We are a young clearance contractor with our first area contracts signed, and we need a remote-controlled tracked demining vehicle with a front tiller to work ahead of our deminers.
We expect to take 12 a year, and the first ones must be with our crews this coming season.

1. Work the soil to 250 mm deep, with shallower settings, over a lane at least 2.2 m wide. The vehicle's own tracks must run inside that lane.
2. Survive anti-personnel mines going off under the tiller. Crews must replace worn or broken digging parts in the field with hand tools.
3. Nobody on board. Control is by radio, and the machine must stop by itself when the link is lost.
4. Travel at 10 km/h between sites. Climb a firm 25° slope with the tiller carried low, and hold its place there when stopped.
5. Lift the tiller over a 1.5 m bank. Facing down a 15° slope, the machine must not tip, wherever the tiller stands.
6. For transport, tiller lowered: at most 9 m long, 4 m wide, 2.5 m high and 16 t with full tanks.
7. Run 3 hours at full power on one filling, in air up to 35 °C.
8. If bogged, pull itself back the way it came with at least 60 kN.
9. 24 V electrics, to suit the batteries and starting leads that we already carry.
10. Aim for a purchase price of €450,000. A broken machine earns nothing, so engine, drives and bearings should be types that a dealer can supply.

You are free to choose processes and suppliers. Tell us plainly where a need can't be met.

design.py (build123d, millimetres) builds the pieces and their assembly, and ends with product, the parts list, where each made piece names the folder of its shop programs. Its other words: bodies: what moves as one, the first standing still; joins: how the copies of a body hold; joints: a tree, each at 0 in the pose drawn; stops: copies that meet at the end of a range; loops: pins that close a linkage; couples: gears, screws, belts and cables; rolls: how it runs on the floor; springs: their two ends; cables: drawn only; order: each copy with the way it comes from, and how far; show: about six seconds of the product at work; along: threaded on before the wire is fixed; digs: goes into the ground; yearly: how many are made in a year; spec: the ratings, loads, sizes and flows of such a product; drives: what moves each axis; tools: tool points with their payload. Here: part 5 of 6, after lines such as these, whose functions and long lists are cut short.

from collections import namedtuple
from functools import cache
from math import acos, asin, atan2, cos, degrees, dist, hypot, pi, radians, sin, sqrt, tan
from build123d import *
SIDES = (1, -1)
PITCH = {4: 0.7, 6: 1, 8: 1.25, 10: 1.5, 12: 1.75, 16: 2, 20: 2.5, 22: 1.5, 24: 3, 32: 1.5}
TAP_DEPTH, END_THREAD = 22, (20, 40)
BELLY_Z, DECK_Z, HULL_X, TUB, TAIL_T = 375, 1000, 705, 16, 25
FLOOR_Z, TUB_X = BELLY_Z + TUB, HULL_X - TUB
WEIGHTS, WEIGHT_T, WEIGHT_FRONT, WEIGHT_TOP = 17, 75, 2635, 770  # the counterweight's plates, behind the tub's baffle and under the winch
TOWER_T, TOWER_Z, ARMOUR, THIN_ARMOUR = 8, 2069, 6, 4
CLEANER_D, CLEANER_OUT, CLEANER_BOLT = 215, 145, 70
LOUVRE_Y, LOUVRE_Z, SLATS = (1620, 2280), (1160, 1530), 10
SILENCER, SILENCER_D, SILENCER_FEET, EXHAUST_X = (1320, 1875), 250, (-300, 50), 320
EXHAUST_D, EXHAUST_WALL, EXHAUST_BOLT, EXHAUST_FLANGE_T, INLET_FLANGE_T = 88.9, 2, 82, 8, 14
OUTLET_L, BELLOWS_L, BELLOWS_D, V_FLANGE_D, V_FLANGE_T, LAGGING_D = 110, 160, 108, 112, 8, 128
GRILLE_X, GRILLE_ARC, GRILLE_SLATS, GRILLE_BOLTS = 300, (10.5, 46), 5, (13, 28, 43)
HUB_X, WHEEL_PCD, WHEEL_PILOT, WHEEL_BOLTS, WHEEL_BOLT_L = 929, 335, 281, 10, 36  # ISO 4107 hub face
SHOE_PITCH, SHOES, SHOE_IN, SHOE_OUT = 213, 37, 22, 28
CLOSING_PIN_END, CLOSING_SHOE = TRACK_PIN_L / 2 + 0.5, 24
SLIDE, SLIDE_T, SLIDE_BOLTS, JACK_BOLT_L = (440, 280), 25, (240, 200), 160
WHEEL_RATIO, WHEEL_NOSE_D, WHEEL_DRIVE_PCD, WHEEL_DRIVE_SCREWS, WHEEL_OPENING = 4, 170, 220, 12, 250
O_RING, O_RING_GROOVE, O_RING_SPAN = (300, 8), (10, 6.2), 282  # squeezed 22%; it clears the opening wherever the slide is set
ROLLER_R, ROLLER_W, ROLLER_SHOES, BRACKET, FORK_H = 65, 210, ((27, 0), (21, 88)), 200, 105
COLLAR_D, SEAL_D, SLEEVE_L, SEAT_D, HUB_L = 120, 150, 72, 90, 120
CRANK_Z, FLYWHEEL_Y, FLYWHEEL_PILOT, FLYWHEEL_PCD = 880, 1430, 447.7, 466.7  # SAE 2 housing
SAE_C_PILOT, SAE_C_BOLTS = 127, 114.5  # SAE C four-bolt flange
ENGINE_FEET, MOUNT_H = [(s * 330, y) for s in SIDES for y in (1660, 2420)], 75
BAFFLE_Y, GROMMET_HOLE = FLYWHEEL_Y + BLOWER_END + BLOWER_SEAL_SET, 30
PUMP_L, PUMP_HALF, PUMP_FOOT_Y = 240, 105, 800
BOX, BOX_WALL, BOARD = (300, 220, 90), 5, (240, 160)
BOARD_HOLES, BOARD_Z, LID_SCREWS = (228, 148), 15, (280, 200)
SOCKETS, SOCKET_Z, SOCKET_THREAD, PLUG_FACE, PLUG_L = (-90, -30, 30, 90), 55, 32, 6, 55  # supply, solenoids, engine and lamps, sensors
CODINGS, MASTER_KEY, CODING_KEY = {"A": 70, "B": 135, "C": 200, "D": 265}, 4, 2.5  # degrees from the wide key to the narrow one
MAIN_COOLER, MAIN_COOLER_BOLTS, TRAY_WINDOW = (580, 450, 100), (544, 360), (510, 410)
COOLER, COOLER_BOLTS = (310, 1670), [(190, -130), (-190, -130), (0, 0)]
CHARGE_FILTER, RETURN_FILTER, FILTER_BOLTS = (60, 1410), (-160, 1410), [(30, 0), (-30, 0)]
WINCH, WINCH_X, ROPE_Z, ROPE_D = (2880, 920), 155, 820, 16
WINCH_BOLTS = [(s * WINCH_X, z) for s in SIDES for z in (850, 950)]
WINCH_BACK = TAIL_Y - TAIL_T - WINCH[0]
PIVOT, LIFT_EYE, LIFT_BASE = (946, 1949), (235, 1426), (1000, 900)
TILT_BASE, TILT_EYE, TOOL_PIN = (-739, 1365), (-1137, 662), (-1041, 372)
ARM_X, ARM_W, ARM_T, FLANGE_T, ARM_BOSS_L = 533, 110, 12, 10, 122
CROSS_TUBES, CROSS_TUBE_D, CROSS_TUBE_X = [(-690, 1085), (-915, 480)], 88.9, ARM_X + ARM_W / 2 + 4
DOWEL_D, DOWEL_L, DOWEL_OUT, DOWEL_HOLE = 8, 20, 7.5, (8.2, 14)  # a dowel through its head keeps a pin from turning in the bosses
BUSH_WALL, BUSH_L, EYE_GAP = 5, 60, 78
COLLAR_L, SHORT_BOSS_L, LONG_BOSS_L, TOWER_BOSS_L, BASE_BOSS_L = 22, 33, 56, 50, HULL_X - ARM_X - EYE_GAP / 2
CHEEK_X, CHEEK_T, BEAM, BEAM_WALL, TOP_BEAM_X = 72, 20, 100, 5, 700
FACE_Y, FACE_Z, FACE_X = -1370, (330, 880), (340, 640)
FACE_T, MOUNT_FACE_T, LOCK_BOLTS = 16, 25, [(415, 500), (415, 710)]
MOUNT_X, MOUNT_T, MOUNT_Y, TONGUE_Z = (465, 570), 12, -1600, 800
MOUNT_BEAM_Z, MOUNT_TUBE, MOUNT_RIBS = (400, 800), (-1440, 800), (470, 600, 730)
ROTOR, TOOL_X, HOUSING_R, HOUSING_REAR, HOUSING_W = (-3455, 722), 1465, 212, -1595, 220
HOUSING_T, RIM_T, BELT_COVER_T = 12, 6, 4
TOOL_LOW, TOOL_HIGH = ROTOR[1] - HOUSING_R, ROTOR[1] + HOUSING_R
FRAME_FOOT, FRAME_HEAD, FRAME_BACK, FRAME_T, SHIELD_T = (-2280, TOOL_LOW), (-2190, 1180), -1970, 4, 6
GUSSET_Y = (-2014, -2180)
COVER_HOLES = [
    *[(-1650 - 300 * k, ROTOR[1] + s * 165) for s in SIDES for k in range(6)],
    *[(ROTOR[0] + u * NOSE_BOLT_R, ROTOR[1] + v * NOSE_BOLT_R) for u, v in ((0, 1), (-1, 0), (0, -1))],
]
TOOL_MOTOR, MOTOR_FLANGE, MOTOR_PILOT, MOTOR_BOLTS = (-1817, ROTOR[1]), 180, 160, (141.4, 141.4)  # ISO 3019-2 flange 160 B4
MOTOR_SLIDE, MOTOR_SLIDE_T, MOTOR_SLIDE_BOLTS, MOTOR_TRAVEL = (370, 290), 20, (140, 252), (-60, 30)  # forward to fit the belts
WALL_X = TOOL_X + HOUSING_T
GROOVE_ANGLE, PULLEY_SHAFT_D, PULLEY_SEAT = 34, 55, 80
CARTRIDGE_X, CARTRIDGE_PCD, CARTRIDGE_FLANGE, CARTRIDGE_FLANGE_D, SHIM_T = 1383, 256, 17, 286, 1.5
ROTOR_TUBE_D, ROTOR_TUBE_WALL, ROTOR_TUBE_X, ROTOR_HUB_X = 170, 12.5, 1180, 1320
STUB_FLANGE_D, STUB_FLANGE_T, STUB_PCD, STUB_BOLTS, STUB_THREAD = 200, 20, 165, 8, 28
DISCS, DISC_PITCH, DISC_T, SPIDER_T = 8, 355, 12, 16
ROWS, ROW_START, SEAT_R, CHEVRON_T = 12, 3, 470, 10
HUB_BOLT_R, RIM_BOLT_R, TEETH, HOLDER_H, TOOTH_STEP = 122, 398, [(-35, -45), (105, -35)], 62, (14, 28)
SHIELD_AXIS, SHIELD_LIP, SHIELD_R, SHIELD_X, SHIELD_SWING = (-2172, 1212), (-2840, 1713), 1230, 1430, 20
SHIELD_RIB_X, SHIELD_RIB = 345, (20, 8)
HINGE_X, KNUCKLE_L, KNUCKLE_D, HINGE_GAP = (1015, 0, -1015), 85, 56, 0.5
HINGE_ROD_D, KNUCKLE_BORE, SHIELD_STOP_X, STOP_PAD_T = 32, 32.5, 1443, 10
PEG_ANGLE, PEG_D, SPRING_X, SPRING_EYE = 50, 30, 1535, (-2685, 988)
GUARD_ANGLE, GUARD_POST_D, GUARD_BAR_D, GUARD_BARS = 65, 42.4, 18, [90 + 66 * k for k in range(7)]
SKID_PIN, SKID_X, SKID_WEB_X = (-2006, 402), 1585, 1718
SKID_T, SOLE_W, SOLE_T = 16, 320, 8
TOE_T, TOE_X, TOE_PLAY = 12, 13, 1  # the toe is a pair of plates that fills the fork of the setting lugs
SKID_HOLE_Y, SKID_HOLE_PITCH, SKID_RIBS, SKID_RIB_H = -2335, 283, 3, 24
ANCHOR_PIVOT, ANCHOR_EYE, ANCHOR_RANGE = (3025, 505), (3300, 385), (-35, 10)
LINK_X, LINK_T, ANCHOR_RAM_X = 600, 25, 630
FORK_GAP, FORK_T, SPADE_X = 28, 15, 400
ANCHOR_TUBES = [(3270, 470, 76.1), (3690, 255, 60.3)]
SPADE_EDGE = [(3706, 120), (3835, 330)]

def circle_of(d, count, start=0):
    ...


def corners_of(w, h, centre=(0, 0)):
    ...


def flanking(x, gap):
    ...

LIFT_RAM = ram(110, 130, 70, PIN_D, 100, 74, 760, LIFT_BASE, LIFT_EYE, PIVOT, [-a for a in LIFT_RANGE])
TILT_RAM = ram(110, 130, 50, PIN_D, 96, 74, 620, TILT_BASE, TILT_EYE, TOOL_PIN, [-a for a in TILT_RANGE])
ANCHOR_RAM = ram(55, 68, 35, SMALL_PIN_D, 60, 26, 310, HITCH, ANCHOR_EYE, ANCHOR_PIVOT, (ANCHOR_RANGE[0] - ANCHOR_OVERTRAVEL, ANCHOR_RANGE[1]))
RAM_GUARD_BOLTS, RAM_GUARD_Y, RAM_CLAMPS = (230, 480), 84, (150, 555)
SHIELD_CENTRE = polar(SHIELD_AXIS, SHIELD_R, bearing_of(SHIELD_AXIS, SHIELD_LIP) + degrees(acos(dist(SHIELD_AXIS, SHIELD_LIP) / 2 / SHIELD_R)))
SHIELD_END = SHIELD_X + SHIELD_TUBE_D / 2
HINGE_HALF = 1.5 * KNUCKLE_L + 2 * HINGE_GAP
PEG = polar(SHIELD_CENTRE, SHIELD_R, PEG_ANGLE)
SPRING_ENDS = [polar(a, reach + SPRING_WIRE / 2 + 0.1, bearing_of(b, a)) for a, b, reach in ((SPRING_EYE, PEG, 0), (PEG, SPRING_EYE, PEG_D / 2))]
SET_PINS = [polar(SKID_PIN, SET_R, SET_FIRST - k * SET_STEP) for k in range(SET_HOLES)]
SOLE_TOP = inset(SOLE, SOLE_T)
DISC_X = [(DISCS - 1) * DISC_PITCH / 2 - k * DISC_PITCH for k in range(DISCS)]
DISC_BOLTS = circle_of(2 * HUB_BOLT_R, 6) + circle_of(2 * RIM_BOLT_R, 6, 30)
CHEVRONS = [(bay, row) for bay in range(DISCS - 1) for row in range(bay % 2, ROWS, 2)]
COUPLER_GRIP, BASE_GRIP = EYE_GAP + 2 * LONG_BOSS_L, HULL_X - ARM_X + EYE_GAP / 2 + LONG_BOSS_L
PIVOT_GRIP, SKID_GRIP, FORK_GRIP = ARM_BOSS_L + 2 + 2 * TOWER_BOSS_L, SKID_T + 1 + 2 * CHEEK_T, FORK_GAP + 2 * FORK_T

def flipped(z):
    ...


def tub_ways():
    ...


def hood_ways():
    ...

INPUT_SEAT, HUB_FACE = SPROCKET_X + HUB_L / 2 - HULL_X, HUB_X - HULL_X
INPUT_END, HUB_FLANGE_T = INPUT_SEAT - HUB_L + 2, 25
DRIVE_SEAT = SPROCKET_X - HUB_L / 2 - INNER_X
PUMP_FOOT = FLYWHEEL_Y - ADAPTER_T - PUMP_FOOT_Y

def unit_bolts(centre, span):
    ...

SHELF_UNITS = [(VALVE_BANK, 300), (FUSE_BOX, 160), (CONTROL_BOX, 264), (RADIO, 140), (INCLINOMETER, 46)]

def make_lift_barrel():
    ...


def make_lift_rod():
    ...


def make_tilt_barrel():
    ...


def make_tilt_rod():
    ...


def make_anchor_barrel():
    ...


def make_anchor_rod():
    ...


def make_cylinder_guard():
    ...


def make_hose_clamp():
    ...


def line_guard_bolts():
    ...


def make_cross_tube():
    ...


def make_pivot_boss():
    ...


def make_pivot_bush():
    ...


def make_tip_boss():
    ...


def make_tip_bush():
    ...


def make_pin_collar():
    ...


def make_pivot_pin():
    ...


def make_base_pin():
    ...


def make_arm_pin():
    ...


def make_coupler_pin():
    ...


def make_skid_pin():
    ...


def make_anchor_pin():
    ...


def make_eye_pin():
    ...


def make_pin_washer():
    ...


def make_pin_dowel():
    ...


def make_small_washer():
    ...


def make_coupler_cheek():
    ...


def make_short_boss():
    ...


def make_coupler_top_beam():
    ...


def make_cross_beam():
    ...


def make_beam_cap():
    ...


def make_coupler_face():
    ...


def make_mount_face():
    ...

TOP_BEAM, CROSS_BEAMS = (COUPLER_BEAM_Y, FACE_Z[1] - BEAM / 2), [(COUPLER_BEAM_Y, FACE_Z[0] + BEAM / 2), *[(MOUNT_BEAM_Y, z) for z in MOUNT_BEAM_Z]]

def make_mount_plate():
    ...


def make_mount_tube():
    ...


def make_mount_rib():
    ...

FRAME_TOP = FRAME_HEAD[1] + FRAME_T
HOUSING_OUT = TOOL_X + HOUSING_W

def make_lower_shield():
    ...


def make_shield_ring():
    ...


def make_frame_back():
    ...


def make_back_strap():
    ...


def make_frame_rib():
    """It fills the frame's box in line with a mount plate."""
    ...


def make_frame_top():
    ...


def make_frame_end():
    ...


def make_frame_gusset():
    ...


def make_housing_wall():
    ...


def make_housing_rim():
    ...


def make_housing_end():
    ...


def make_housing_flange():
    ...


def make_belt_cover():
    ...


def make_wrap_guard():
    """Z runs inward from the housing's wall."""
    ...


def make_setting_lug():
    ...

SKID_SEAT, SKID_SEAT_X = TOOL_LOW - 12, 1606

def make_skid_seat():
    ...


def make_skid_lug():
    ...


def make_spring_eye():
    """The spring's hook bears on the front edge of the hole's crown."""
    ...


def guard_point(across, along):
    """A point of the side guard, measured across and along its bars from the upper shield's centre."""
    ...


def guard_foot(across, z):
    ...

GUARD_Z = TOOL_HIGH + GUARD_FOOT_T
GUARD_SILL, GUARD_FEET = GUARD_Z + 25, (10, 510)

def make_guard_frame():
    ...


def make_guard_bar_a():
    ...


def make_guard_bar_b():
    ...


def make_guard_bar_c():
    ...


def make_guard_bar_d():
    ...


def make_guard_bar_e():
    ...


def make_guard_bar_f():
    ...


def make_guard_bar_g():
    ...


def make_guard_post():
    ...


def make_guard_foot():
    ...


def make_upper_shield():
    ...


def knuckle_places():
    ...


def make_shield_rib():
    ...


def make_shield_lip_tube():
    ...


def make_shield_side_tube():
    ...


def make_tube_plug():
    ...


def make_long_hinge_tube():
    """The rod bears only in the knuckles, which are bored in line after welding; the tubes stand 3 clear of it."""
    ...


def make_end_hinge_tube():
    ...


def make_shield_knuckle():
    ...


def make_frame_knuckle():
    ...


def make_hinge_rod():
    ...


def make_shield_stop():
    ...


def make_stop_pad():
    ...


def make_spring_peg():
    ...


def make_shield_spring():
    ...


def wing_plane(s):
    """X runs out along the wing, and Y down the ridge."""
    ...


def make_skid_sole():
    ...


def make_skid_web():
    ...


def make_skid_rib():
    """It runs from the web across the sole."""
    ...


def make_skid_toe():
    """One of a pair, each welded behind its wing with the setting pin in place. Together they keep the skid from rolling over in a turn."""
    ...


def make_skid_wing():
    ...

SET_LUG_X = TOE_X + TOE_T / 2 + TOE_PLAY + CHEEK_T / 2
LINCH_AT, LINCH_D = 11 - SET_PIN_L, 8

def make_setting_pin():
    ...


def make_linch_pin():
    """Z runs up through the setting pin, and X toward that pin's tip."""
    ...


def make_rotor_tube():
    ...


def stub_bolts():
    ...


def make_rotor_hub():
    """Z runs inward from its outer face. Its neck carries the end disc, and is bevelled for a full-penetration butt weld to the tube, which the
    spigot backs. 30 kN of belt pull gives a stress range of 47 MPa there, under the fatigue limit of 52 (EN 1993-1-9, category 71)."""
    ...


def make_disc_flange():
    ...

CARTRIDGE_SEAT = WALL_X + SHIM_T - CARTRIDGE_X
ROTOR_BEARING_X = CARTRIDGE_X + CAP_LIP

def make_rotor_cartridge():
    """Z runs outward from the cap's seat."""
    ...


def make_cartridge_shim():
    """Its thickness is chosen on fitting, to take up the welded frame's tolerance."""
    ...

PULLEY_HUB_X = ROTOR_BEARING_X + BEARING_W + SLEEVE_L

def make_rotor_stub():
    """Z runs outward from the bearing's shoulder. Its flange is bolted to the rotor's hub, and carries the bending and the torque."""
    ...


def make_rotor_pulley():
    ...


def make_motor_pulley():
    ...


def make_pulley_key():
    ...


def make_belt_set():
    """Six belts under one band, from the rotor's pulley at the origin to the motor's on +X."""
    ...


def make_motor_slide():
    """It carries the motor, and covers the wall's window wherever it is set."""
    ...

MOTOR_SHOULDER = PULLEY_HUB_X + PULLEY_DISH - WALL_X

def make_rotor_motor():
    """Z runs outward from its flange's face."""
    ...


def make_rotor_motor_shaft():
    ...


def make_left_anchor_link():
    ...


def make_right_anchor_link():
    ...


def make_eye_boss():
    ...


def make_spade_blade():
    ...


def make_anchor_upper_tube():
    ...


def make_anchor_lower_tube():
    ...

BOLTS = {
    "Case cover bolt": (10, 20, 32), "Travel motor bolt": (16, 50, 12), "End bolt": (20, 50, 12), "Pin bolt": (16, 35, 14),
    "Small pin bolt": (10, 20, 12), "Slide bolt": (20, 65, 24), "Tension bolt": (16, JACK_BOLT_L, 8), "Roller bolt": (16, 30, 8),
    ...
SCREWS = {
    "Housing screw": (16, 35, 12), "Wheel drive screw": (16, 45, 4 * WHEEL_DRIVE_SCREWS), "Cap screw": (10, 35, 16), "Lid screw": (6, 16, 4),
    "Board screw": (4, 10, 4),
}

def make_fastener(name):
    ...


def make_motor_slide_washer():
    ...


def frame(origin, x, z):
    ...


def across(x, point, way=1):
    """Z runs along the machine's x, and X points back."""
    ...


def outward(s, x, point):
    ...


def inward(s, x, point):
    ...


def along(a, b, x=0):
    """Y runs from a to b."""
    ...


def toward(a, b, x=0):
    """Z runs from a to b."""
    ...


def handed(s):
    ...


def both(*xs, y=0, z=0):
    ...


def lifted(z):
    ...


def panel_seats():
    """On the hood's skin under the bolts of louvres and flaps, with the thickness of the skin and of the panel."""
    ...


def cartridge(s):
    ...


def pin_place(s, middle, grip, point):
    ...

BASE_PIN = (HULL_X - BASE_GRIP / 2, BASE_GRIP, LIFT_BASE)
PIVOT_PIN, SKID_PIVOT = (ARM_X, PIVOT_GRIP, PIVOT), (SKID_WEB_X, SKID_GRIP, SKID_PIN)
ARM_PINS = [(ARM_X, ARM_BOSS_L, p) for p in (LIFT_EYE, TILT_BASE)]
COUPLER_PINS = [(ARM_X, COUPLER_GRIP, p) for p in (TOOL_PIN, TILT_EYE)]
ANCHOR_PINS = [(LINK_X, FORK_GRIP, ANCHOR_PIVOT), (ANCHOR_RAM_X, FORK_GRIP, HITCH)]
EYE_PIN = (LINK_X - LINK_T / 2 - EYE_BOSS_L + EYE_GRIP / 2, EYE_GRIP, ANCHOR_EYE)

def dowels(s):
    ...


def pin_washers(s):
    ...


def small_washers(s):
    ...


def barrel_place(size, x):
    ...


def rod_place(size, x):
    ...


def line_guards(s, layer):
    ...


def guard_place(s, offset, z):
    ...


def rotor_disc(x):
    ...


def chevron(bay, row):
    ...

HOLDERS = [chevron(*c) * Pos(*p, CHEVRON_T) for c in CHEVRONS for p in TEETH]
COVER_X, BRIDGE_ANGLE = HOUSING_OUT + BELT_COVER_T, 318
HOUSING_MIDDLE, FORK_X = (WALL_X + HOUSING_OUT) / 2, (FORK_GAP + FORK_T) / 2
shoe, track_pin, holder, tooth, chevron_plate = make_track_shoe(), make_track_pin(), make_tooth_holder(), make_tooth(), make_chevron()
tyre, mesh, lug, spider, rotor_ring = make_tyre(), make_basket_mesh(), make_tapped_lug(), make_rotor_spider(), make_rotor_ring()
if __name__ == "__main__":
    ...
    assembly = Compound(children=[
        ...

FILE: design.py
        *[line_guards(s, 2) * Pos(*p) * flipped(0) * make_fastener("Line guard bolt") for s in SIDES for p in line_guard_bolts()],  # Line guard bolt
        *[across(-CROSS_TUBE_X, p) * make_cross_tube() for p in CROSS_TUBES],  # Cross tube
        *[outward(s, ARM_X - ARM_BOSS_L / 2, PIVOT) * make_pivot_boss() for s in SIDES],  # Pivot boss
        *[outward(s, ARM_X + x, PIVOT) * make_pivot_bush() for s in SIDES for x in (-ARM_BOSS_L / 2, ARM_BOSS_L / 2 - BUSH_L)],  # Pivot bush
        *[outward(s, ARM_X - ARM_BOSS_L / 2, TOOL_PIN) * make_tip_boss() for s in SIDES],  # Tip boss
        *[outward(s, ARM_X + x, TOOL_PIN) * make_tip_bush() for s in SIDES for x in (-ARM_BOSS_L / 2, ARM_BOSS_L / 2 - BUSH_L)],  # Tip bush
        *[outward(s, ARM_X + x, p) * make_pin_collar() for s in SIDES for x in (-ARM_BOSS_L / 2, EYE_GAP / 2) for p in (LIFT_EYE, TILT_BASE)],  # Pin collar
        *[pin_place(s, *PIVOT_PIN) * make_pivot_pin() for s in SIDES],  # Pivot pin

        *[pin_place(s, *BASE_PIN) * make_base_pin() for s in SIDES],  # Base pin
        *[pin_place(s, *p) * make_arm_pin() for s in SIDES for p in ARM_PINS],  # Arm pin
        *[pin_place(s, *p) * make_coupler_pin() for s in SIDES for p in COUPLER_PINS],  # Coupler pin
        *[p * make_pin_dowel() for s in SIDES for p in dowels(s)],  # Pin dowel
        *[p * make_pin_washer() for s in SIDES for p in pin_washers(s)],  # Pin washer
        *[p * lifted(6) * make_fastener("Pin bolt") for s in SIDES for p in pin_washers(s)],  # Pin bolt
        *[barrel_place(LIFT_RAM, s * ARM_X) * make_lift_barrel() for s in SIDES],  # Lift barrel
        *[rod_place(LIFT_RAM, s * ARM_X) * make_lift_rod() for s in SIDES],  # Lift rod
        *[barrel_place(TILT_RAM, s * ARM_X) * make_tilt_barrel() for s in SIDES],  # Tilt barrel
        *[rod_place(TILT_RAM, s * ARM_X) * make_tilt_rod() for s in SIDES],  # Tilt rod
        *[barrel_place(TILT_RAM, s * ARM_X) * make_cylinder_guard() for s in SIDES],  # Cylinder guard
        *[barrel_place(TILT_RAM, s * ARM_X) * Pos(0, RAM_GUARD_Y + 4, z) * Rot(-90, 0, 0) * make_fastener("Cylinder guard bolt") for s in SIDES for z in RAM_GUARD_BOLTS],  # Cylinder guard bolt
        *[barrel_place(TILT_RAM, s * ARM_X) * lifted(z) * make_hose_clamp() for s in SIDES for z in RAM_CLAMPS],  # Hose clamp
        # Coupler
        *[p * make_coupler_cheek() for p in both(*flanking(ARM_X, CHEEK_X))],  # Coupler cheek
        *[outward(s, ARM_X + x, TOOL_PIN) * make_short_boss() for s in SIDES for x in (-COUPLER_GRIP / 2, COUPLER_GRIP / 2 - SHORT_BOSS_L)],  # Short boss
        across(-TOP_BEAM_X, TOP_BEAM) * make_coupler_top_beam(),  # Coupler top beam-1
        *[across(-FACE_X[1], p) * make_cross_beam() for p in CROSS_BEAMS],  # Cross beam
        *[outward(s, x, p) * make_beam_cap() for s in SIDES for x, p in [(TOP_BEAM_X, TOP_BEAM), *[(FACE_X[1], p) for p in CROSS_BEAMS]]],  # Beam cap
        *[Pos(0, FACE_Y + FACE_T / 2) * handed(s) * make_coupler_face() for s in SIDES],  # Coupler face
        *[Pos(s * x, FACE_Y + FACE_T, z) * Rot(-90, 0, 0) * make_fastener("Lock bolt") for s in SIDES for x, z in LOCK_BOLTS],  # Lock bolt
        # Tiller frame
        *[Pos(0, FACE_Y - MOUNT_FACE_T / 2) * handed(s) * make_mount_face() for s in SIDES],  # Mount face
        *[p * make_mount_plate() for p in both(*MOUNT_X)],  # Mount plate
        across(MOUNT_T / 2 - MOUNT_X[0], MOUNT_TUBE) * make_mount_tube(),  # Mount tube-1
        *[Pos(s * (MOUNT_X[1] + MOUNT_T / 2 + 30), (FACE_Y - MOUNT_FACE_T + MOUNT_Y) / 2, z) * make_mount_rib() for s in SIDES for z in MOUNT_RIBS],  # Mount rib
        Pos() * make_lower_shield(),  # Lower shield-1
        along(FRAME_FOOT, FRAME_HEAD) * Pos(0, 290) * make_shield_ring(),  # Shield ring-1
        Pos() * make_frame_back(),  # Frame back-1
        Pos() * make_back_strap(),  # Back strap-1
        *[p * make_frame_rib() for p in both(*MOUNT_X)],  # Frame rib
        lifted(FRAME_HEAD[1]) * make_frame_top(),  # Frame top-1
        *[p * make_frame_end() for p in both(TOOL_X + 4)],  # Frame end
        *[Pos(s * (TOOL_X + 8), y, TOOL_HIGH) * handed(s) * make_frame_gusset() for s in SIDES for y in GUSSET_Y],  # Frame gusset
        *[p * make_housing_wall() for p in both(TOOL_X + HOUSING_T / 2)],  # Housing wall
        *[p * make_housing_rim() for p in both(HOUSING_MIDDLE)],  # Housing rim
        *[p * make_housing_end() for p in both(HOUSING_MIDDLE)],  # Housing end
        *[p * make_housing_flange() for p in both(HOUSING_OUT - HOUSING_T / 2)],  # Housing flange
        *[p * make_belt_cover() for p in both(HOUSING_OUT + BELT_COVER_T / 2)],  # Belt cover
        *[outward(s, COVER_X, p) * make_fastener("Belt cover bolt") for s in SIDES for p in COVER_HOLES],  # Belt cover bolt
        *[inward(s, TOOL_X, ROTOR) * make_wrap_guard() for s in SIDES],  # Wrap guard
        *[p * make_setting_lug() for p in both(*flanking(SKID_X, SET_LUG_X))],  # Setting lug
        *[p * make_skid_seat() for p in both(SKID_SEAT_X)],  # Skid seat
        *[p * make_skid_lug() for p in both(*flanking(SKID_WEB_X, (SKID_GRIP - CHEEK_T) / 2))],  # Skid lug
        *[p * make_spring_eye() for p in both(SPRING_X)],  # Spring eye
        *[Pos(s * TOOL_X, guard_point(a, guard_foot(a, GUARD_Z))[0], TOOL_HIGH) * make_guard_foot() for s in SIDES for a in GUARD_FEET],  # Guard foot
        *[p * make_guard_frame() for p in both(SHIELD_X)],  # Guard frame
        *[guard_place(s, 0, GUARD_Z) * make_guard_post() for s in SIDES],  # Guard post
        *[guard_place(s, GUARD_BARS[0], GUARD_SILL) * make_guard_bar_a() for s in SIDES],  # Guard bar A
        *[guard_place(s, GUARD_BARS[1], GUARD_SILL) * make_guard_bar_b() for s in SIDES],  # Guard bar B
        *[guard_place(s, GUARD_BARS[2], GUARD_SILL) * make_guard_bar_c() for s in SIDES],  # Guard bar C
        *[guard_place(s, GUARD_BARS[3], GUARD_SILL) * make_guard_bar_d() for s in SIDES],  # Guard bar D
        *[guard_place(s, GUARD_BARS[4], GUARD_SILL) * make_guard_bar_e() for s in SIDES],  # Guard bar E
        *[guard_place(s, GUARD_BARS[5], GUARD_SILL) * make_guard_bar_f() for s in SIDES],  # Guard bar F
        *[guard_place(s, GUARD_BARS[6], GUARD_SILL) * make_guard_bar_g() for s in SIDES],  # Guard bar G
        *[across(x - KNUCKLE_L / 2, SHIELD_AXIS) * make_frame_knuckle() for x in knuckle_places()],  # Frame knuckle
        # Upper shield
        Pos() * make_upper_shield(),  # Upper shield-1
        *[p * make_shield_rib() for p in both(SHIELD_RIB_X)],  # Shield rib
        across(-SHIELD_END, SHIELD_LIP) * make_shield_lip_tube(),  # Shield lip tube-1
        *[outward(s, SHIELD_END, SHIELD_LIP) * make_tube_plug() for s in SIDES],  # Tube plug
        *[across(s * SHIELD_X, SHIELD_CENTRE) * make_shield_side_tube() for s in SIDES],  # Shield side tube
        *[outward(s, HINGE_HALF, SHIELD_AXIS) * make_long_hinge_tube() for s in SIDES],  # Long hinge tube
        *[inward(s, SHIELD_END, SHIELD_AXIS) * make_end_hinge_tube() for s in SIDES],  # End hinge tube
        *[across(x - KNUCKLE_L / 2, SHIELD_AXIS) * make_shield_knuckle() for x in HINGE_X],  # Shield knuckle
        *[p * make_shield_stop() for p in both(SHIELD_STOP_X)],  # Shield stop
        *[p * make_stop_pad() for p in both(SHIELD_STOP_X, z=FRAME_TOP)],  # Stop pad
        across(0, SHIELD_AXIS) * make_hinge_rod(),  # Hinge rod-1
        *[outward(s, SHIELD_END, PEG) * make_spring_peg() for s in SIDES],  # Spring peg
        *[toward(*SPRING_ENDS, s * SPRING_X) * Rot(0, 0, 90) * make_shield_spring() for s in SIDES],  # Shield spring
        *[p * make_small_washer() for s in SIDES for p in small_washers(s)],  # Small washer
        *[p * lifted(5) * make_fastener("Small pin bolt") for s in SIDES for p in small_washers(s)],  # Small pin bolt
        # Skids
        *[p * make_skid_sole() for p in both(SKID_X)],  # Skid sole
        *[p * make_skid_web() for p in both(SKID_WEB_X)],  # Skid web
        *[Pos(s * (SKID_WEB_X - SKID_T / 2), SKID_HOLE_Y - SKID_HOLE_PITCH * (2 * k + 0.5), SOLE_TOP[1][1]) * handed(s) * make_skid_rib() for s in SIDES for k in range(SKID_RIBS)],  # Skid rib
        *[p * Pos(v * TOE_X) * make_skid_toe() for p in both(SKID_X) for v in SIDES],  # Skid toe
        *[p * Location(wing_plane(v)) * make_skid_wing() for p in both(SKID_X) for v in SIDES],  # Skid wing
        *[pin_place(s, *SKID_PIVOT) * make_skid_pin() for s in SIDES],  # Skid pin
        *[outward(s, SKID_X + SET_LUG_X + CHEEK_T / 2, SET_PINS[0]) * make_setting_pin() for s in SIDES],  # Setting pin
        *[frame((s * (SKID_X + SET_LUG_X + CHEEK_T / 2 + LINCH_AT), *SET_PINS[0]), (-s, 0, 0), (0, 0, 1)) * make_linch_pin() for s in SIDES],  # Linch pin
        # Rotor and its drive
        across(-ROTOR_TUBE_X, ROTOR) * make_rotor_tube(),  # Rotor tube-1
        *[inward(s, ROTOR_HUB_X, ROTOR) * make_rotor_hub() for s in SIDES],  # Rotor hub
        *[rotor_disc(x) * make_disc_flange() for x in DISC_X],  # Disc flange
        *[rotor_disc(x + DISC_T) * spider for x in DISC_X],  # Rotor spider
        *[rotor_disc(x) * rotor_ring for x in DISC_X],  # Rotor ring
        *[rotor_disc(x) * Pos(*p) * flipped(0) * make_fastener("Disc bolt") for x in DISC_X for p in DISC_BOLTS],  # Disc bolt
        *[chevron(*c) * chevron_plate for c in CHEVRONS],  # Chevron
        *[p * holder for p in HOLDERS],  # Tooth holder
        *[p * lifted(HOLDER_H) * tooth for p in HOLDERS],  # Tooth
        *[p * flipped(-CHEVRON_T) * make_fastener("Tooth bolt") for p in HOLDERS],  # Tooth bolt
        *[outward(s, WALL_X, ROTOR) * make_cartridge_shim() for s in SIDES],  # Cartridge shim
        *[cartridge(s) * make_rotor_cartridge() for s in SIDES],  # Rotor cartridge
        *[cartridge(s) * Pos(*p, CARTRIDGE_SEAT + CARTRIDGE_FLANGE) * make_fastener("Cartridge bolt") for s in SIDES for p in circle_of(CARTRIDGE_PCD, 6)],  # Cartridge bolt
        *[outward(s, ROTOR_BEARING_X, ROTOR) * make_rotor_stub() for s in SIDES],  # Rotor stub
        *[outward(s, ROTOR_HUB_X + STUB_FLANGE_T, ROTOR) * Pos(*p) * make_fastener("Stub bolt") for s in SIDES for p in stub_bolts()],  # Stub bolt
        *[outward(s, PULLEY_HUB_X, ROTOR) * make_rotor_pulley() for s in SIDES],  # Rotor pulley
        *[outward(s, PULLEY_HUB_X, ROTOR) * make_belt_set() for s in SIDES],  # Belt set
        *[outward(s, WALL_X, TOOL_MOTOR) * make_motor_slide() for s in SIDES],  # Motor slide
        *[inward(s, TOOL_X, p) * make_motor_slide_washer() for s in SIDES for p in corners_of(*MOTOR_SLIDE_BOLTS, TOOL_MOTOR)],  # Motor slide washer
        *[inward(s, TOOL_X - 3, p) * make_fastener("Motor slide bolt") for s in SIDES for p in corners_of(*MOTOR_SLIDE_BOLTS, TOOL_MOTOR)],  # Motor slide bolt
        *[outward(s, WALL_X, TOOL_MOTOR) * make_rotor_motor() for s in SIDES],  # Rotor motor
        *[outward(s, WALL_X, TOOL_MOTOR) * make_rotor_motor_shaft() for s in SIDES],  # Rotor motor shaft
        *[inward(s, WALL_X - 20, p) * make_fastener("Rotor motor bolt") for s in SIDES for p in corners_of(*MOTOR_BOLTS, TOOL_MOTOR)],  # Rotor motor bolt
        *[outward(s, WALL_X + MOTOR_SHOULDER + PULLEY_SEAT / 2, TOOL_MOTOR) * make_pulley_key() for s in SIDES],  # Pulley key
        *[outward(s, PULLEY_HUB_X, TOOL_MOTOR) * make_motor_pulley() for s in SIDES],  # Motor pulley
        # Ground anchor
        Pos() * make_left_anchor_link(),  # Left anchor link-1
        Pos() * make_right_anchor_link(),  # Right anchor link-1
        *[along(*SPADE_EDGE, s * SPADE_X) * make_spade_blade() for s in SIDES],  # Spade blade
        across(LINK_T / 2 - LINK_X, ANCHOR_TUBES[0]) * make_anchor_upper_tube(),  # Anchor upper tube-1
        across(LINK_T / 2 - SPADE_X, ANCHOR_TUBES[1]) * make_anchor_lower_tube(),  # Anchor lower tube-1
        *[pin_place(s, *p) * make_anchor_pin() for s in SIDES for p in ANCHOR_PINS],  # Anchor pin
        *[inward(s, LINK_X - LINK_T / 2, ANCHOR_EYE) * make_eye_boss() for s in SIDES],  # Eye boss
        *[pin_place(s, *EYE_PIN) * make_eye_pin() for s in SIDES],  # Eye pin
        *[barrel_place(ANCHOR_RAM, s * ANCHOR_RAM_X) * make_anchor_barrel() for s in SIDES],  # Anchor barrel
        *[rod_place(ANCHOR_RAM, s * ANCHOR_RAM_X) * make_anchor_rod() for s in SIDES],  # Anchor rod
    ])


# Parts list

S355, WEAR, CRMO = "structural steel S355", "wear steel 450 HB", "alloy steel 42CrMo4"
OLIVE, EARTH, OXIDE = "#5f6850 paint", "#575040 paint", "#554038 paint"
SILVER, BRIGHT, BLACK = "#c4c6c8 paint", "zinc steel", "black rubber"

MADE = {
    (S355, EARTH): {
        "Belly plate": 1, "Nose plate": 1, "Tail plate": 1, "Tub side": 2, "Tow eye": 2, "Tie eye": 2, "Tail lug": 6, "Anchor lug": 4,
        "Tail top plate": 1, "Tail cheek": 2, "Tail clip": 2, "Chain hatch": 2, "Frame back": 1, "Back strap": 1, "Frame rib": 4, "Shield ring": 1,
    },
    (WEAR, EARTH): {"Lower shield": 1},
    (WEAR, OLIVE): {"Tower side": 2, "Front cover": 1, "Cowl": 1, "Hood side": 2, "Hood roof": 1, "Hood rear": 1, "Belt cover": 2, "Upper shield": 1},
    (S355, OLIVE): {
        "Inner wall": 2, "Chain case lid": 2, "Motor pad": 2, "Case cover": 4, "Battery frame": 2, "Tapped lug": 22, "Hood lug": 6, "Base bridge": 2,
        "Bulkhead": 1, "Tower cap": 1, "Tower boss": 4, "Base boss": 2, "Long boss": 6, "Handle": 8, "Cover handle": 1, "Basket floor": 2,
        "Basket mesh": 2, "Basket hoop": 10, "Basket upright": 8, "Cowl grille": 2, "Cover rail": 2, "Rail saddle": 8,
        "Louvre frame": 2, "Louvre slat": 2 * SLATS, "Service flap": 2, "Grille frame": 1, "Hatch coaming": 4, "Fuel tray": 1, "Oil tray": 1,
        "Hatch mesh": 4, "Grille rib": 2, "Rear flap": 1, "Roof hatch": 2, "Roof rail": 2, "Rail post": 2, "Hood bead": 2, "Cage side": 2, "Cage mesh": 1, "Cage roof": 1,
        "Tail lamp pot": 2, "Reverse lamp pot": 2, "Idler backing": 2, "Tension block": 8, "Pump adapter": 1, "Tank lid": 2, "Fuel port": 2,
        "Tank baffle": 2, "Tank bearer": 4, "Filler neck": 4, "Suction port": 1, "Return port": 2, "Shelf": 1, "Battery strap": 2,
        "Drain port": 2, "Sender boss": 2, "Pump stand": 1, "Cooler tray": 1, "Slide pad": 8, "Shield rib": 2, "Arm outer plate": 2,
        "Arm inner plate": 2, "Arm top": 2, "Arm front": 2, "Arm back": 2, "Arm bottom": 2, "Arm skirt": 2, "Cross tube": 2, "Pivot boss": 2,
        "Tip boss": 2, "Pin collar": 8, "Cylinder guard": 2, "Frame top": 1, "Frame end": 2, "Frame gusset": 4, "Housing wall": 2, "Housing rim": 2,
        "Housing end": 2, "Housing flange": 2, "Motor slide": 2, "Skid seat": 2, "Spring eye": 2, "Guard foot": 4, "Guard frame": 2, "Guard post": 2,
        **{f"Guard bar {letter}": 2 for letter in "ABCDEFG"}, "Frame knuckle": 6, "Stop pad": 2, "Shield lip tube": 1, "Shield side tube": 2,
        "Long hinge tube": 2, "End hinge tube": 2, "Shield knuckle": 3, "Shield stop": 2, "Spring peg": 2, "Tub baffle": 1, "Hood baffle": 1,
        "Battery tray": 1, "Tray post": 4,
    },
    (S355, OXIDE): {
        "Bearing housing": 2, "Bearing cap": 4, "End cap": 2, "Wheel slide": 4, "Idler slide": 2, "Idler drum": 2, "Idler web": 2, "Idler ring": 4,
        "Roller bracket": 4, "Bracket cap": 4, "Roller fork": 4, "Coupler cheek": 4, "Short boss": 4, "Coupler top beam": 1, "Cross beam": 3,
        "Beam cap": 8, "Coupler face": 2, "Mount face": 2, "Mount plate": 4, "Mount tube": 1, "Mount rib": 6, "Wrap guard": 2, "Setting lug": 4, "Skid lug": 4,
        "Rotor tube": 1, "Rotor hub": 2, "Disc flange": DISCS, "Rotor spider": DISCS, "Idler axle": 2,
        "Rotor cartridge": 2, "Eye boss": 2, "Anchor upper tube": 1, "Anchor lower tube": 1,
    },
    (WEAR, OXIDE): {
        "Skid sole": 2, "Skid wing": 4, "Rotor ring": DISCS, "Chevron": len(CHEVRONS), "Tooth holder": len(HOLDERS), "Left anchor link": 1,
        "Right anchor link": 1, "Spade blade": 2, "Skid web": 2, "Skid rib": 2 * SKID_RIBS, "Skid toe": 4,
    },
    (CRMO, OXIDE): {"Track shoe": 2 * SHOES},
    (S355, SILVER): {"Grille slat": 2, "Bolted slat": 3, "Line strip": 2},
    (S355, BRIGHT): {"End washer": 12, "Pin washer": 14, "Small washer": 12, "Cartridge shim": 2},
    (S355, "blackened steel"): {"Wheel sprocket hub": 4, "Drive sprocket hub": 2, "Rotor pulley": 2, "Motor pulley": 2},
    (WEAR, "blackened steel"): {"Wheel sprocket": 4, "Drive sprocket": 4},
    (CRMO, "blackened steel"): {"Rotor stub": 2, "Spacer sleeve": 6, "Track pin": 2 * SHOES - 2},
    (CRMO, BRIGHT): {
        "Pivot pin": 2, "Base pin": 2, "Arm pin": 4, "Coupler pin": 4, "Skid pin": 2, "Anchor pin": 4, "Eye pin": 2, "Setting pin": 2,
        "Closing pin": 2,
    },
    ("stainless steel 304", "stainless steel"): {"Hinge rod": 1, "Exhaust pipe": 1, "Exhaust flange": 1},
    ("spring steel", BRIGHT): {"Shield spring": 2},
    ("rubber NBR", BLACK): {"Case gasket": 4, "Box gasket": 1, "Chain hatch gasket": 2},
    ("foam", "black foam"): {"Blower seal": 1},  # closed-cell EPDM
    ("rubber EPDM", "#4a4548 rubber"): {"Line flap": 2},
    ("aluminium 5052-H32", "aluminium"): {"Box lid": 1},
    ("FR4", "green plastic"): {"Control board": 1},
    ("mild steel S235", OLIVE): {"Counterweight": WEIGHTS},
}


def thread(d, start, end, male=False):
    return {"male": male, "d": d, "pitch": PITCH[d], "from": list(start), "to": list(end)}


def down(d, depth, points, z=0):
    return [thread(d, (*p, z), (*p, z - depth)) for p in points]


def bought(count, name, kg, finish, threads=(), material="steel"):
    return count, {
        "bought": name, "grams": round(1000 * kg), "finish": finish, "material": material, **({"threads": list(threads)} if threads else {}),
    }


WHEEL = "industrial tyre 990 x 310 with a 10 bar carcass, foam-filled, load index 170 (6,000 kg) at 15 km/h, on a ten-hole rim of that rating"
BEARING = "22220 spherical roller bearing 100 x 180 x 46"
PUMPS = "pump stack: closed-loop pumps of 125, 100 and 100 cc, 450 bar, with SAE C-C input spline, charge pumps, ports for remote charge filters and towing bypasses; load-sensing pump 45 cc, 350 bar"
WHEEL_MOTOR = "hydraulic travel motor 80 cc with 6.5:1 planetary gear, spring brake with release screw for towing, and Hall speed pickup"
WHEEL_DRIVE = f"planetary wheel gearbox {WHEEL_RATIO}:1, 20 kN m, oil-filled, with mechanical face seal, splined input shaft and ISO 4107 hub"
TILLER_MOTOR = "hydraulic piston motor 180 cc, 50 kW, with outboard bearing for 30 kN of belt pull and Hall speed pickup"
HYDRAULIC_WINCH = f"recovery winch 100 kN with hydraulic motor, brake and 20 m of {ROPE_D} mm UHMWPE rope, 250 kN"
ROLLER, PAINTED = "sealed carrier roller 130 x 210, oil-filled", "dark grey paint"
LAMPS = [f"LED {lamp} with sealed socket, grommet and stone guard" for lamp in ("tail lamp 24 V 6 W", "reversing lamp 24 V 4 W")]
RAM_RATINGS = [(LIFT_RAM, 210, ", CAN stroke and pressure sensor"), (TILT_RAM, 350, ", CAN stroke sensor"), (ANCHOR_RAM, 210, "")]
RAMS = [
    f"hydraulic cylinder {size.bore}/{size.rod} x {size.stroke:.0f}, {bar} bar, with dry bushes{sensor} and load-holding valve"
    for size, bar, sensor in RAM_RATINGS
]
ENGINE_FOOT = FLOOR_Z + MOUNT_H - CRANK_Z
ENGINE_THREADS = [
    *down(20, -30, [(x, y - FLYWHEEL_Y) for x, y in ENGINE_FEET], ENGINE_FOOT),
    *[thread(10, (x, 0, z), (x, 24, z)) for x, z in circle_of(FLYWHEEL_PCD, 12, 15)],
]
SWITCH_THREAD = [thread(22, (0, 0, 0), (0, 0, -TOWER_T - 2), True)]
MOUNT_THREADS = [*down(20, -30, [(0, 0)]), thread(20, (0, 0, MOUNT_H), (0, 0, MOUNT_H + 25), True)]
PLUG_THREAD = [thread(22, (0, 0, 0), (0, 0, -12), True)]
UNIT_THREADS = [down(8, -12, unit_bolts((0, 0), span)) for _, span in SHELF_UNITS]

BOUGHT = {
    "Engine": bought(
        1,
        "air-cooled V8 diesel 12.7 l, 170 kW at 2200 rpm, with lagged manifolds and crossover, 24 V starter, 80 A alternator, proportional governor "
        "actuator, Hall speed pickup, and resistive senders for oil pressure (10 to 184 ohm) and head temperature (700 to 22 ohm)",
        1050, PAINTED, ENGINE_THREADS,
    ),
    "Engine mount": bought(4, "bonded engine mount M20", 3, "black paint", MOUNT_THREADS),
    "Pump mount": bought(1, "bonded engine mount M20", 3, "black paint", MOUNT_THREADS),
    "Silencer": bought(
        1, "exhaust silencer 250 x 520 with flanged inlet", 22, "#565c4c paint",
        [*down(12, -20, [(x, 0) for x in SILENCER_FEET]), *down(12, -INLET_FLANGE_T, [(x, 0) for x in flanking(EXHAUST_X, EXHAUST_BOLT)])],
    ),
    "Exhaust bellows": bought(1, "exhaust bellows DN 80 with V-band flange and weld end", 1.1, "stainless steel", material="stainless steel 304"),
    "Exhaust clamp": bought(1, f"V-band clamp for {V_FLANGE_D} mm flanges", 0.2, "stainless steel", material="stainless steel 304"),
    "Exhaust lagging": bought(1, "push-on exhaust sleeve of silica felt, 106 bore, 750 C", 0.6, "#b8b8b0 fabric", material="felt"),
    "Air cleaner": bought(2, "dry air cleaner 215 x 500 with inlet elbow", 8, SILVER, down(10, -20, [(0, s * CLEANER_BOLT) for s in SIDES])),
    "Pump stack": bought(
        1, PUMPS, 225, PAINTED,
        [*down(12, -24, corners_of(SAE_C_BOLTS, SAE_C_BOLTS)), thread(20, (0, -PUMP_HALF, PUMP_FOOT), (0, 30 - PUMP_HALF, PUMP_FOOT))],
    ),
    "Travel motor": bought(2, WHEEL_MOTOR, 78, PAINTED),

    "Travel motor shaft": bought(2, WHEEL_MOTOR, 17, "steel", down(*END_THREAD, [(0, 0)], DRIVE_SEAT + HUB_L - 2)),
    "Wheel drive": bought(4, WHEEL_DRIVE, 42, OXIDE, down(16, -24, circle_of(WHEEL_DRIVE_PCD, WHEEL_DRIVE_SCREWS), SLIDE_T)),
    "Wheel drive shaft": bought(4, WHEEL_DRIVE, 18, "steel", down(END_THREAD[0], -END_THREAD[1], [(0, 0)], INPUT_END)),
    "Wheel hub": bought(4, WHEEL_DRIVE, 45, OXIDE, down(22, HUB_FLANGE_T, circle_of(WHEEL_PCD, WHEEL_BOLTS), HUB_FACE)),
    "Rotor motor": bought(2, TILLER_MOTOR, 47, OLIVE),
    "Rotor motor shaft": bought(2, TILLER_MOTOR, 6, "steel", down(16, 32, [(0, 0)], MOTOR_SHOULDER + PULLEY_SEAT - 2)),
    "Lift barrel": bought(2, RAMS[0], 31, OLIVE),
    "Lift rod": bought(2, RAMS[0], 29, "chrome"),
    "Tilt barrel": bought(2, RAMS[1], 36, OLIVE, [thread(10, (0, RAM_GUARD_Y, z), (0, RAM_GUARD_Y - 16, z)) for z in RAM_GUARD_BOLTS]),
    "Tilt rod": bought(2, RAMS[1], 14, "chrome"),
    "Anchor barrel": bought(2, RAMS[2], 5.4, OXIDE),
    "Anchor rod": bought(2, RAMS[2], 3.6, "blackened steel"),
    "Winch": bought(
        1, HYDRAULIC_WINCH, 95, PAINTED, [thread(16, (x, WINCH_BACK, z - WINCH[1]), (x, WINCH_BACK - 30, z - WINCH[1])) for x, z in WINCH_BOLTS],
    ),
    "Winch drum": bought(1, HYDRAULIC_WINCH, 70, "steel"),
    "Valve bank": bought(
        1, "six-section load-sensing valve bank, 350 bar, with lift float, a relief valve in each section and solenoids 24 V 1 A", 32, PAINTED, UNIT_THREADS[0],
    ),
    "Oil cooler": bought(2, "oil cooler 0.27 kW/K at 33 l/min with fan 24 V 190 W", 16, "aluminium", down(10, -20, COOLER_BOLTS), "aluminium"),
    "Main cooler": bought(
        1, "oil cooler 0.55 kW/K at 68 l/min with 1 bar bypass and fan 24 V 400 W", 30, "aluminium", down(10, 22, corners_of(*MAIN_COOLER_BOLTS)), "aluminium",
    ),
    "Level sender": bought(2, "resistive tank level (10 to 180 ohm) and temperature sender M22x1.5 with M12 socket", 0.3, "stainless steel", PLUG_THREAD),
    "Inclinometer": bought(1, "two-axis CAN inclinometer with yaw gyro, drift 10 deg/h once zeroed at rest, 24 V 2 W, with M12 socket", 0.2, "aluminium", UNIT_THREADS[4], "aluminium"),
    "Oil filter": bought(2, "spin-on oil filter 10 um, 120 l/min, with head and bypass", 2, "aluminium", down(10, -20, FILTER_BOLTS), "aluminium"),
    "Charge filter": bought(
        2, "spin-on charge filter 10 um, 120 l/min, 35 bar, with head and bypass", 2.5, "aluminium", down(10, -20, FILTER_BOLTS), "aluminium",
    ),
    "Fuse box": bought(1, "fuse and relay box 24 V with 150 A main fuse", 1.5, "black plastic", UNIT_THREADS[1], "PA6-GF30"),
    "Control box": bought(
        1, "die-cast enclosure 300 x 220 x 90, IP67, tapped for sockets", 2.2, "aluminium",
        [
            *UNIT_THREADS[2], *down(6, 14, corners_of(*LID_SCREWS), BOX[2]), *down(4, 9, corners_of(*BOARD_HOLES), BOARD_Z),
            *[thread(SOCKET_THREAD, (x, BOX[1] / 2, SOCKET_Z), (x, BOX[1] / 2 - BOX_WALL, SOCKET_Z)) for x in SOCKETS],
        ],
        "aluminium",
    ),
    "Radio receiver": bought(
        1, "radio receiver 24 V 10 W with CAN output, two safety contacts and aerial socket", 1.6, "black plastic", UNIT_THREADS[3], "PA6-GF30",
    ),
    "Aerial": bought(
        1, "flexible whip aerial 433 MHz, M22x1.5", 0.2, "black plastic", [thread(22, (0, 0, 0), (0, 0, -ARMOUR - 2), True)], "PA6",
    ),
    **{
        f"Box socket {coding}": bought(
            1, f"23-way panel socket M32x1.5, coding {coding}, IP67, 13 A a contact, with leads to Mini-Fit plugs", 0.08, "black plastic",
            [thread(SOCKET_THREAD, (0, 0, 0), (0, 0, -8), True), thread(SOCKET_THREAD, (0, 0, 4), (0, 0, PLUG_FACE + 14), True)], "PA6-GF30",
        )
        for coding in CODINGS
    },
    **{
        f"Loom plug {coding}": bought(
            1, f"23-way cable plug M32x1.5, coding {coding}, IP67, with grip for looms of 10 to 18", 0.08, "black plastic",
            down(SOCKET_THREAD, -14, [(0, 0)]), "PA6-GF30",
        )
        for coding in CODINGS
    },
    "Battery": bought(2, "sealed starter battery NATO 6T, 12 V 120 Ah 1200 A, 286 x 269 x 230", 40, "black plastic", material="PP"),
    "Stop button": bought(1, "latching emergency stop button M22x1.5, two break contacts, 24 V 6 A", 0.1, "red plastic", SWITCH_THREAD, "PA6"),
    "Isolator": bought(1, "battery isolator switch M22x1.5, 24 V 250 A", 0.3, "black plastic", SWITCH_THREAD, "PA6"),
    "Tail lamp": bought(2, LAMPS[0], 0.5, "#8a3a30 plastic", material="PC"),
    "Tail lamp grommet": bought(2, LAMPS[0], 0.1, BLACK, material="rubber EPDM"),
    "Tail lamp guard": bought(2, LAMPS[0], 0.6, SILVER),
    "Reverse lamp": bought(2, LAMPS[1], 0.3, "#a0684c plastic", material="PC"),
    "Reverse lamp grommet": bought(2, LAMPS[1], 0.1, BLACK, material="rubber EPDM"),
    "Reverse lamp guard": bought(2, LAMPS[1], 0.4, SILVER),
    "Tyre": bought(4, WHEEL, 245, "#423835 rubber", material="rubber"),
    "Wheel rim": bought(4, WHEEL, 40, OXIDE),
    "Wheel bolt": bought(
        4 * WHEEL_BOLTS, "wheel bolt M22x1.5x36, 10.9", 0.2, "blackened steel", [thread(22, (0, 0, 0), (0, 0, -WHEEL_BOLT_L), True)],
    ),
    "Filler plug": bought(2, "screw plug M22x1.5", 0.1, BRIGHT, PLUG_THREAD),
    "Drain plug": bought(6, "screw plug M22x1.5", 0.1, BRIGHT, PLUG_THREAD),
    "Drain cock": bought(3, "angled drain cock M22x1.5 with 16 mm hose tail", 0.25, BRIGHT, [thread(22, (0, 0, 0), (0, 0, -TUB), True)]),
    "Grease nipple": bought(4, "grease nipple DIN 71412 A M6", 0.003, BRIGHT, [thread(6, (0, 0, 0), (0, 0, -5.5), True)]),
    "Hose union": bought(2, "bulkhead tee M22x1.5 for 14 mm hoses, 350 bar", 0.25, BRIGHT, [thread(22, (0, 0, 0), (0, 0, -TAIL_T), True)]),
    "Fairlead": bought(1, "weld-in cast steel hawse fairlead 220 x 68", 2.6, EARTH),
    "Filler cap": bought(2, "push-in rubber filler cap with breather, 52 mm", 0.1, BLACK, material="rubber NBR"),
    "Carrier roller": bought(4, ROLLER, 11, OXIDE),
    "Roller shaft": bought(4, ROLLER, 3, "steel", [*down(16, 26, [(0, 0)], ROLLER_W / 2), *down(16, -26, [(0, 0)], -ROLLER_W / 2)]),
    "Bearing outer ring": bought(6, BEARING, 2, "steel"),
    "Bearing inner ring": bought(6, BEARING, 2.9, "steel"),
    "Shaft seal": bought(6, "radial shaft seal with dust lip 120 x 150 x 12", 0.1, BLACK, material="rubber NBR"),
    "Tube plug": bought(2, "domed tube plug 48.3", 0.03, "#616b50 rubber", material="rubber EPDM"),
    "Rail plug": bought(6, "domed tube plug 33.7", 0.02, "#616b50 rubber", material="rubber EPDM"),
    "Bead plug": bought(4, "domed tube plug 30", 0.02, "#616b50 rubber", material="rubber EPDM"),
    "Hose liner": bought(2, "rubber edge protector for 10 mm plate, 830 long", 0.1, BLACK, material="rubber EPDM"),
    **{
        f"{name} grommet": bought(count, f"push-in grommet for a {GROMMET_HOLE} mm hole", 0.01, BLACK, material="rubber EPDM")
        for name, count in (("Lead", 4), ("Tub", len(tub_ways())), ("Hood", len(hood_ways())), ("Tray", 2))
    },
    "Slide seal": bought(4, f"O-ring {O_RING[0]} x {O_RING[1]} NBR 70", 0.06, BLACK, material="rubber NBR"),
    "Pivot bush": bought(4, "self-lubricating graphite-plugged bronze bush 70 x 80 x 60", 0.55, "bronze", material="phosphor bronze"),
    "Tip bush": bought(4, "self-lubricating graphite-plugged bronze bush 50 x 60 x 60", 0.4, "bronze", material="phosphor bronze"),
    "Linch pin": bought(2, "linch pin DIN 11023 8 x 40", 0.03, BRIGHT),
    "Grille nut": bought(2 * len(GRILLE_BOLTS), "hexagon weld nut DIN 929 M8", 0.005, "steel", down(8, -6.5, [(0, 0)])),
    "Panel nut": bought(len(panel_seats()), "hexagon weld nut DIN 929 M8", 0.005, "steel", down(8, -6.5, [(0, 0)])),
    "Pin dowel": (12, {"bought": f"ISO2338 {DOWEL_D}x{DOWEL_L}"}),
    "Hose clamp": bought(4, f"band clamp 20 x 0.8 for {TILT_RAM.outer} mm", 0.05, "stainless steel"),
    "Drive chain": bought(4, "heavy roller chain ANSI 140, 245 kN, 42 links", 14, "blackened steel"),
    "Belt set": bought(2, "banded cogged V-belt 6 x XPC 4000", 9, BLACK, material="rubber"),
    "Shaft key": bought(2, "parallel key DIN 6885 A 25 x 14 x 90", 0.23, "steel"),
    "Pulley key": bought(2, "parallel key DIN 6885 A 16 x 10 x 70", 0.08, "steel"),
    "Tooth": bought(len(HOLDERS), "bolt-on tiller tooth with two carbide tips, M16", 0.6, "#6b5a52 paint", down(16, -22, [(0, 0)])),
    "Lock nut": (8, {"bought": "ISO4032 M16"}),
    "Slide washer": (24, {"bought": "ISO7089 M20"}),
    "Motor slide washer": (8, {"bought": "ISO7089 M16"}),
    **{name: (count, {"bought": f"ISO4017 M{m}x{length}"}) for name, (m, length, count) in BOLTS.items()},
    **{name: (count, {"bought": f"ISO4762 M{m}x{length}"}) for name, (m, length, count) in SCREWS.items()},
}
COUNT = {**{name: n for group in MADE.values() for name, n in group.items()}, **{name: n for name, (n, _) in BOUGHT.items()}}
PIECES = {
    name: {"folder": name.lower().replace(" ", "_"), "material": material, "finish": finish} for (material, finish), group in MADE.items()
    for name in group
}
PIECES["Cover handle"]["folder"] = "handle"
PIECES.update({name: entry for name, (_, entry) in BOUGHT.items()})
PIECES["Hose clamp"]["flexible"] = PIECES["Exhaust clamp"]["flexible"] = True
PIECES["Disc bolt"]["finish"] = PIECES["Tooth bolt"]["finish"] = "blackened steel"


def copies(names, sides=SIDES):
    """Copies by a list of names: "Pin" is all of them, "Pin-2" one, and "Pin:2-3" the second and third of each side."""
    found = []
    for item in names.split(", "):
        name, _, span = item.partition(":")
        if name not in COUNT or (COUNT[name] % 2 and not span):
            found += [f"{name}-{k + 1}" for k in range(COUNT[name])] if name in COUNT else [item]
        else:
            half, ends = COUNT[name] // 2, [int(k) for k in span.split("-")] if span else [1, COUNT[name] // 2]
            found += [f"{name}-{k + half * (s < 0)}" for s in sides for k in range(ends[0], ends[-1] + 1)]
    return found


def join(kind, names, others):
    """Joins each of the names to each of the others; their copies are dealt out evenly."""
    pairs = []
    for a, b in [(copies(a), copies(b)) for a in names.split(", ") for b in others.split(", ")]:
        n = max(len(a), len(b))
        pairs += [[a[k * len(a) // n], b[k * len(b) // n], kind] for k in range(n)]
    return pairs


def weld(names, others):
    """MAG fillet welds."""
    return join("weld", names, others)


GUARD_BAR_NAMES = ", ".join(f"Guard bar {letter}" for letter in "ABCDEFG")
PINS_IN_TURN = f"Track pin:1-{CLOSING_SHOE}, Closing pin, Track pin:{CLOSING_SHOE + 1}-{SHOES - 1}"
TRACKS = [(copies("Track shoe", [s]), copies(PINS_IN_TURN, [s])) for s in SIDES]
JOINS = [
    # Hull
    *weld("Inner wall, Tub side", "Belly plate, Nose plate"), *weld("Nose plate, Tail plate", "Belly plate"),
    *weld("Tail plate, Chain case lid, Base boss, Tow eye, Tie eye, Tower side, Roller bracket, Hood lug, Bulkhead", "Tub side"),
    *weld("Idler backing, Slide pad, Tension block:1, Tension block:3-4", "Tub side"),
    *weld("Base bridge", "Tub side, Inner wall, Base boss, Long boss:1"), *weld("Filler neck:2", "Tower cap"),
    *join("press", "Hose liner", "Inner wall"),
    *weld("Chain case lid, Motor pad, Tower boss:1, Long boss:1, Tapped lug, Bulkhead, Tower cap", "Inner wall"),
    *weld("Bulkhead, Tower cap, Tower boss:2, Handle:1-2, Basket floor, Basket hoop", "Tower side"), *weld("Tower cap", "Bulkhead"),
    *weld("Basket mesh", "Basket floor"), *weld("Basket hoop", "Basket upright:1, Basket upright:2, Basket upright:3, Basket upright:4"),
    *weld("Tail top plate, Counterweight, Anchor lug, Fairlead", "Tail plate"), *weld("Tail lug, Fairlead, Tail clip", "Tail top plate"),
    *weld("Tail top plate, Tail cheek", "Tub side"), *weld("Bracket cap, Roller fork", "Roller bracket"),
    *weld("Cowl, Rail saddle, Cover handle", "Front cover"), *weld("Cowl grille", "Cowl"), *weld("Rail saddle", "Cover rail"),
    *weld("Hood roof, Hood rear, Hood bead", "Hood side"), *weld("Louvre slat", "Louvre frame"),
    *[[nut, skin, "weld"] for nut, skin in zip(copies("Panel nut"), [*["Hood side-1"] * 8, *["Hood side-2"] * 8, *["Hood rear-1"] * 4])],
    *weld("Hatch coaming, Roof rail, Rail post, Cage side", "Hood roof"),
    *weld("Rail post", "Roof rail"), *weld("Hatch mesh", "Roof hatch"), *weld("Cage mesh, Cage roof", "Cage side"),
    *weld("Tail lamp pot, Reverse lamp pot, Grille nut", "Hood rear"), *weld("Grille slat, Bolted slat", "Grille frame"),
    *weld("Tank lid-1, Tank baffle-1, Tank bearer-1, Tank bearer-2, Fuel port, Drain port-1", "Fuel tray"),
    *weld("Tank lid-2, Tank baffle-2, Tank bearer-3, Tank bearer-4, Suction port, Return port, Drain port-2", "Oil tray"),
    *weld("Filler neck:1, Sender boss", "Tank lid"),
    *join("press", "Rail plug:1-2", "Cover rail"), *join("press", "Rail plug:3", "Roof rail"), *join("press", "Bead plug", "Hood bead"),
    *join("press", "Lead grommet", "Hood rear"),
    *weld("Tub baffle", "Tub side, Tail plate"), *weld("Hood baffle", "Hood side, Hood roof"), *join("glue", "Blower seal", "Hood baffle"),
    *join("press", "Tub grommet", "Tub baffle"), *join("press", "Hood grommet", "Hood baffle"), *join("press", "Tray grommet", "Battery tray"),
    *weld("Tray post", "Tub side"), *weld("Battery frame", "Battery tray"), *weld("Exhaust flange, Exhaust bellows", "Exhaust pipe"),
    *join("clamp", "Exhaust clamp", "Exhaust bellows, Engine"), *join("press", "Exhaust lagging", "Exhaust bellows"),
    *join("press", "Tail lamp grommet", "Tail lamp pot"), *join("press", "Reverse lamp grommet", "Reverse lamp pot"),
    *join("press", "Filler cap", "Filler neck:2"),
    # Running gear
    *weld("Wheel sprocket", "Wheel sprocket hub"), *weld("Drive sprocket", "Drive sprocket hub"),
    *weld("Idler axle", "Idler slide"), *weld("Idler web, Idler ring", "Idler drum"),
    *join("press", "Bearing outer ring:1-2", "Bearing housing"), *join("press", "Bearing inner ring:3", "Rotor stub"),
    *join("press", "Shaft seal:1-2", "Bearing cap"), *join("press", "Shaft seal:3", "Rotor cartridge"),
    *[[shoe, pin, "press" if pin.startswith("Track") else "linked"] for shoes, pins in TRACKS for shoe, pin in zip(shoes, pins)],
    *[[shoe, pin, "linked"] for shoes, pins in TRACKS for shoe, pin in zip(shoes, pins[1:] + pins[:1])],
    # Arms and coupler
    *weld("Arm top, Arm front, Arm back, Arm bottom, Cross tube-1, Cross tube-2, Pivot boss, Tip boss", "Arm inner plate, Arm outer plate"),
    *weld("Pin collar:1-2", "Arm inner plate"), *weld("Pin collar:3-4, Arm skirt", "Arm outer plate"),
    *join("press", "Pivot bush", "Pivot boss"), *join("press", "Tip bush", "Tip boss"), *join("clamp", "Hose clamp", "Tilt barrel"),
    *join("press", "Pin dowel:1", "Pivot pin"), *join("press", "Pin dowel:2", "Base pin"), *join("press", "Pin dowel:3-4", "Arm pin"),
    *join("press", "Pin dowel:5-6", "Coupler pin"),
    *weld("Short boss, Long boss:2-3, Coupler top beam, Cross beam-1, Coupler face", "Coupler cheek"),
    *weld("Coupler top beam, Cross beam-1", "Coupler face"),
    *[[cap, beam, "weld"] for cap, beam in zip(copies("Beam cap"), copies("Coupler top beam, Cross beam") * 2)],
    # Tiller
    *weld("Mount face, Cross beam-2, Cross beam-3, Frame back", "Mount plate"), *weld("Mount tube", "Mount plate:1"),
    *weld("Mount rib", "Mount plate:2"), *weld("Back strap", "Frame back"),
    *weld("Frame back, Frame top, Shield ring, Housing wall, Frame end", "Lower shield"), *weld("Frame top, Housing wall, Frame end", "Frame back"),
    *weld("Frame rib", "Frame back, Lower shield, Frame top"), *weld("Tension block:2", "Housing wall"),
    *weld("Frame knuckle, Frame end, Stop pad", "Frame top"), *weld("Frame gusset", "Frame end"),
    *weld("Housing rim, Housing end, Wrap guard", "Housing wall"),
    *weld("Housing end, Housing flange, Frame gusset, Setting lug, Skid seat, Spring eye, Guard foot", "Housing rim"), *weld("Skid lug", "Skid seat"),
    *weld("Guard foot, " + GUARD_BAR_NAMES, "Guard frame"), *weld("Guard post", "Guard frame, Guard foot:1"),
    *weld("Shield lip tube, Shield side tube, Long hinge tube, End hinge tube, Shield knuckle, Shield rib", "Upper shield"),
    *weld("Shield stop", "End hinge tube"),
    *weld("Handle:3-4", "Belt cover"), *weld("Spring peg", "Shield side tube"), *join("press", "Tube plug", "Shield lip tube"),
    *weld("Skid web, Skid rib, Skid toe, Skid wing", "Skid sole"), *weld("Skid wing", "Skid toe"), *weld("Skid rib", "Skid web"),
    *weld("Skid wing:1", "Skid wing:2"),
    *weld("Rotor hub", "Rotor tube"), *weld("Tooth holder", "Chevron"),  # the hubs by butt welds
    *[[f"Disc flange-{k}", {1: "Rotor hub-1", DISCS: "Rotor hub-2"}.get(k, "Rotor tube-1"), "weld"] for k in range(1, DISCS + 1)],
    *[[f"Chevron-{k + 1}", f"Rotor ring-{bay + v}", "weld"] for k, (bay, _) in enumerate(CHEVRONS) for v in (1, 2)],
    # Ground anchor
    *weld("Anchor upper tube, Anchor lower tube, Eye boss-1, Spade blade-1", "Left anchor link"),
    *weld("Anchor upper tube, Anchor lower tube, Eye boss-2, Spade blade-2", "Right anchor link"),
]

# Bodies and joints

HAND = {1: "left", -1: "right"}
INPUT_PARTS = "Wheel drive shaft:{0}, Wheel sprocket hub:{0}, Wheel sprocket:{0}, End washer:{0}, End bolt:{0}"
SIDE_BODIES = {
    "front wheel": "Wheel hub:1, Wheel rim:1, Tyre:1, Wheel bolt:1-10", "front input": INPUT_PARTS.format(1),
    "middle wheel": "Wheel hub:2, Wheel rim:2, Tyre:2, Wheel bolt:11-20", "middle input": INPUT_PARTS.format(2),
    "idler": "Idler drum, Idler web, Idler ring, Bearing housing, Housing screw, Bearing outer ring:1-2, Bearing cap:1, Shaft seal:1, Cap screw:1-4, "
    "End cap, End cap bolt, Grease nipple:1",
    "front roller": "Carrier roller:1", "rear roller": "Carrier roller:2",
    "travel": "Travel motor shaft, Drive sprocket hub, Drive sprocket, End washer:6, End bolt:6",
    "lift barrel": "Lift barrel", "lift rod": "Lift rod", "tilt rod": "Tilt rod", "anchor barrel": "Anchor barrel", "anchor rod": "Anchor rod",
    "tilt barrel": "Tilt barrel, Cylinder guard, Cylinder guard bolt, Hose clamp",
    "rotor motor": "Rotor motor shaft, Pulley key, Motor pulley, Pin washer:1, Pin bolt:1",
    "skid": "Skid sole, Skid web, Skid rib, Skid toe, Skid wing", "setting pin": "Setting pin", "linch pin": "Linch pin",
}
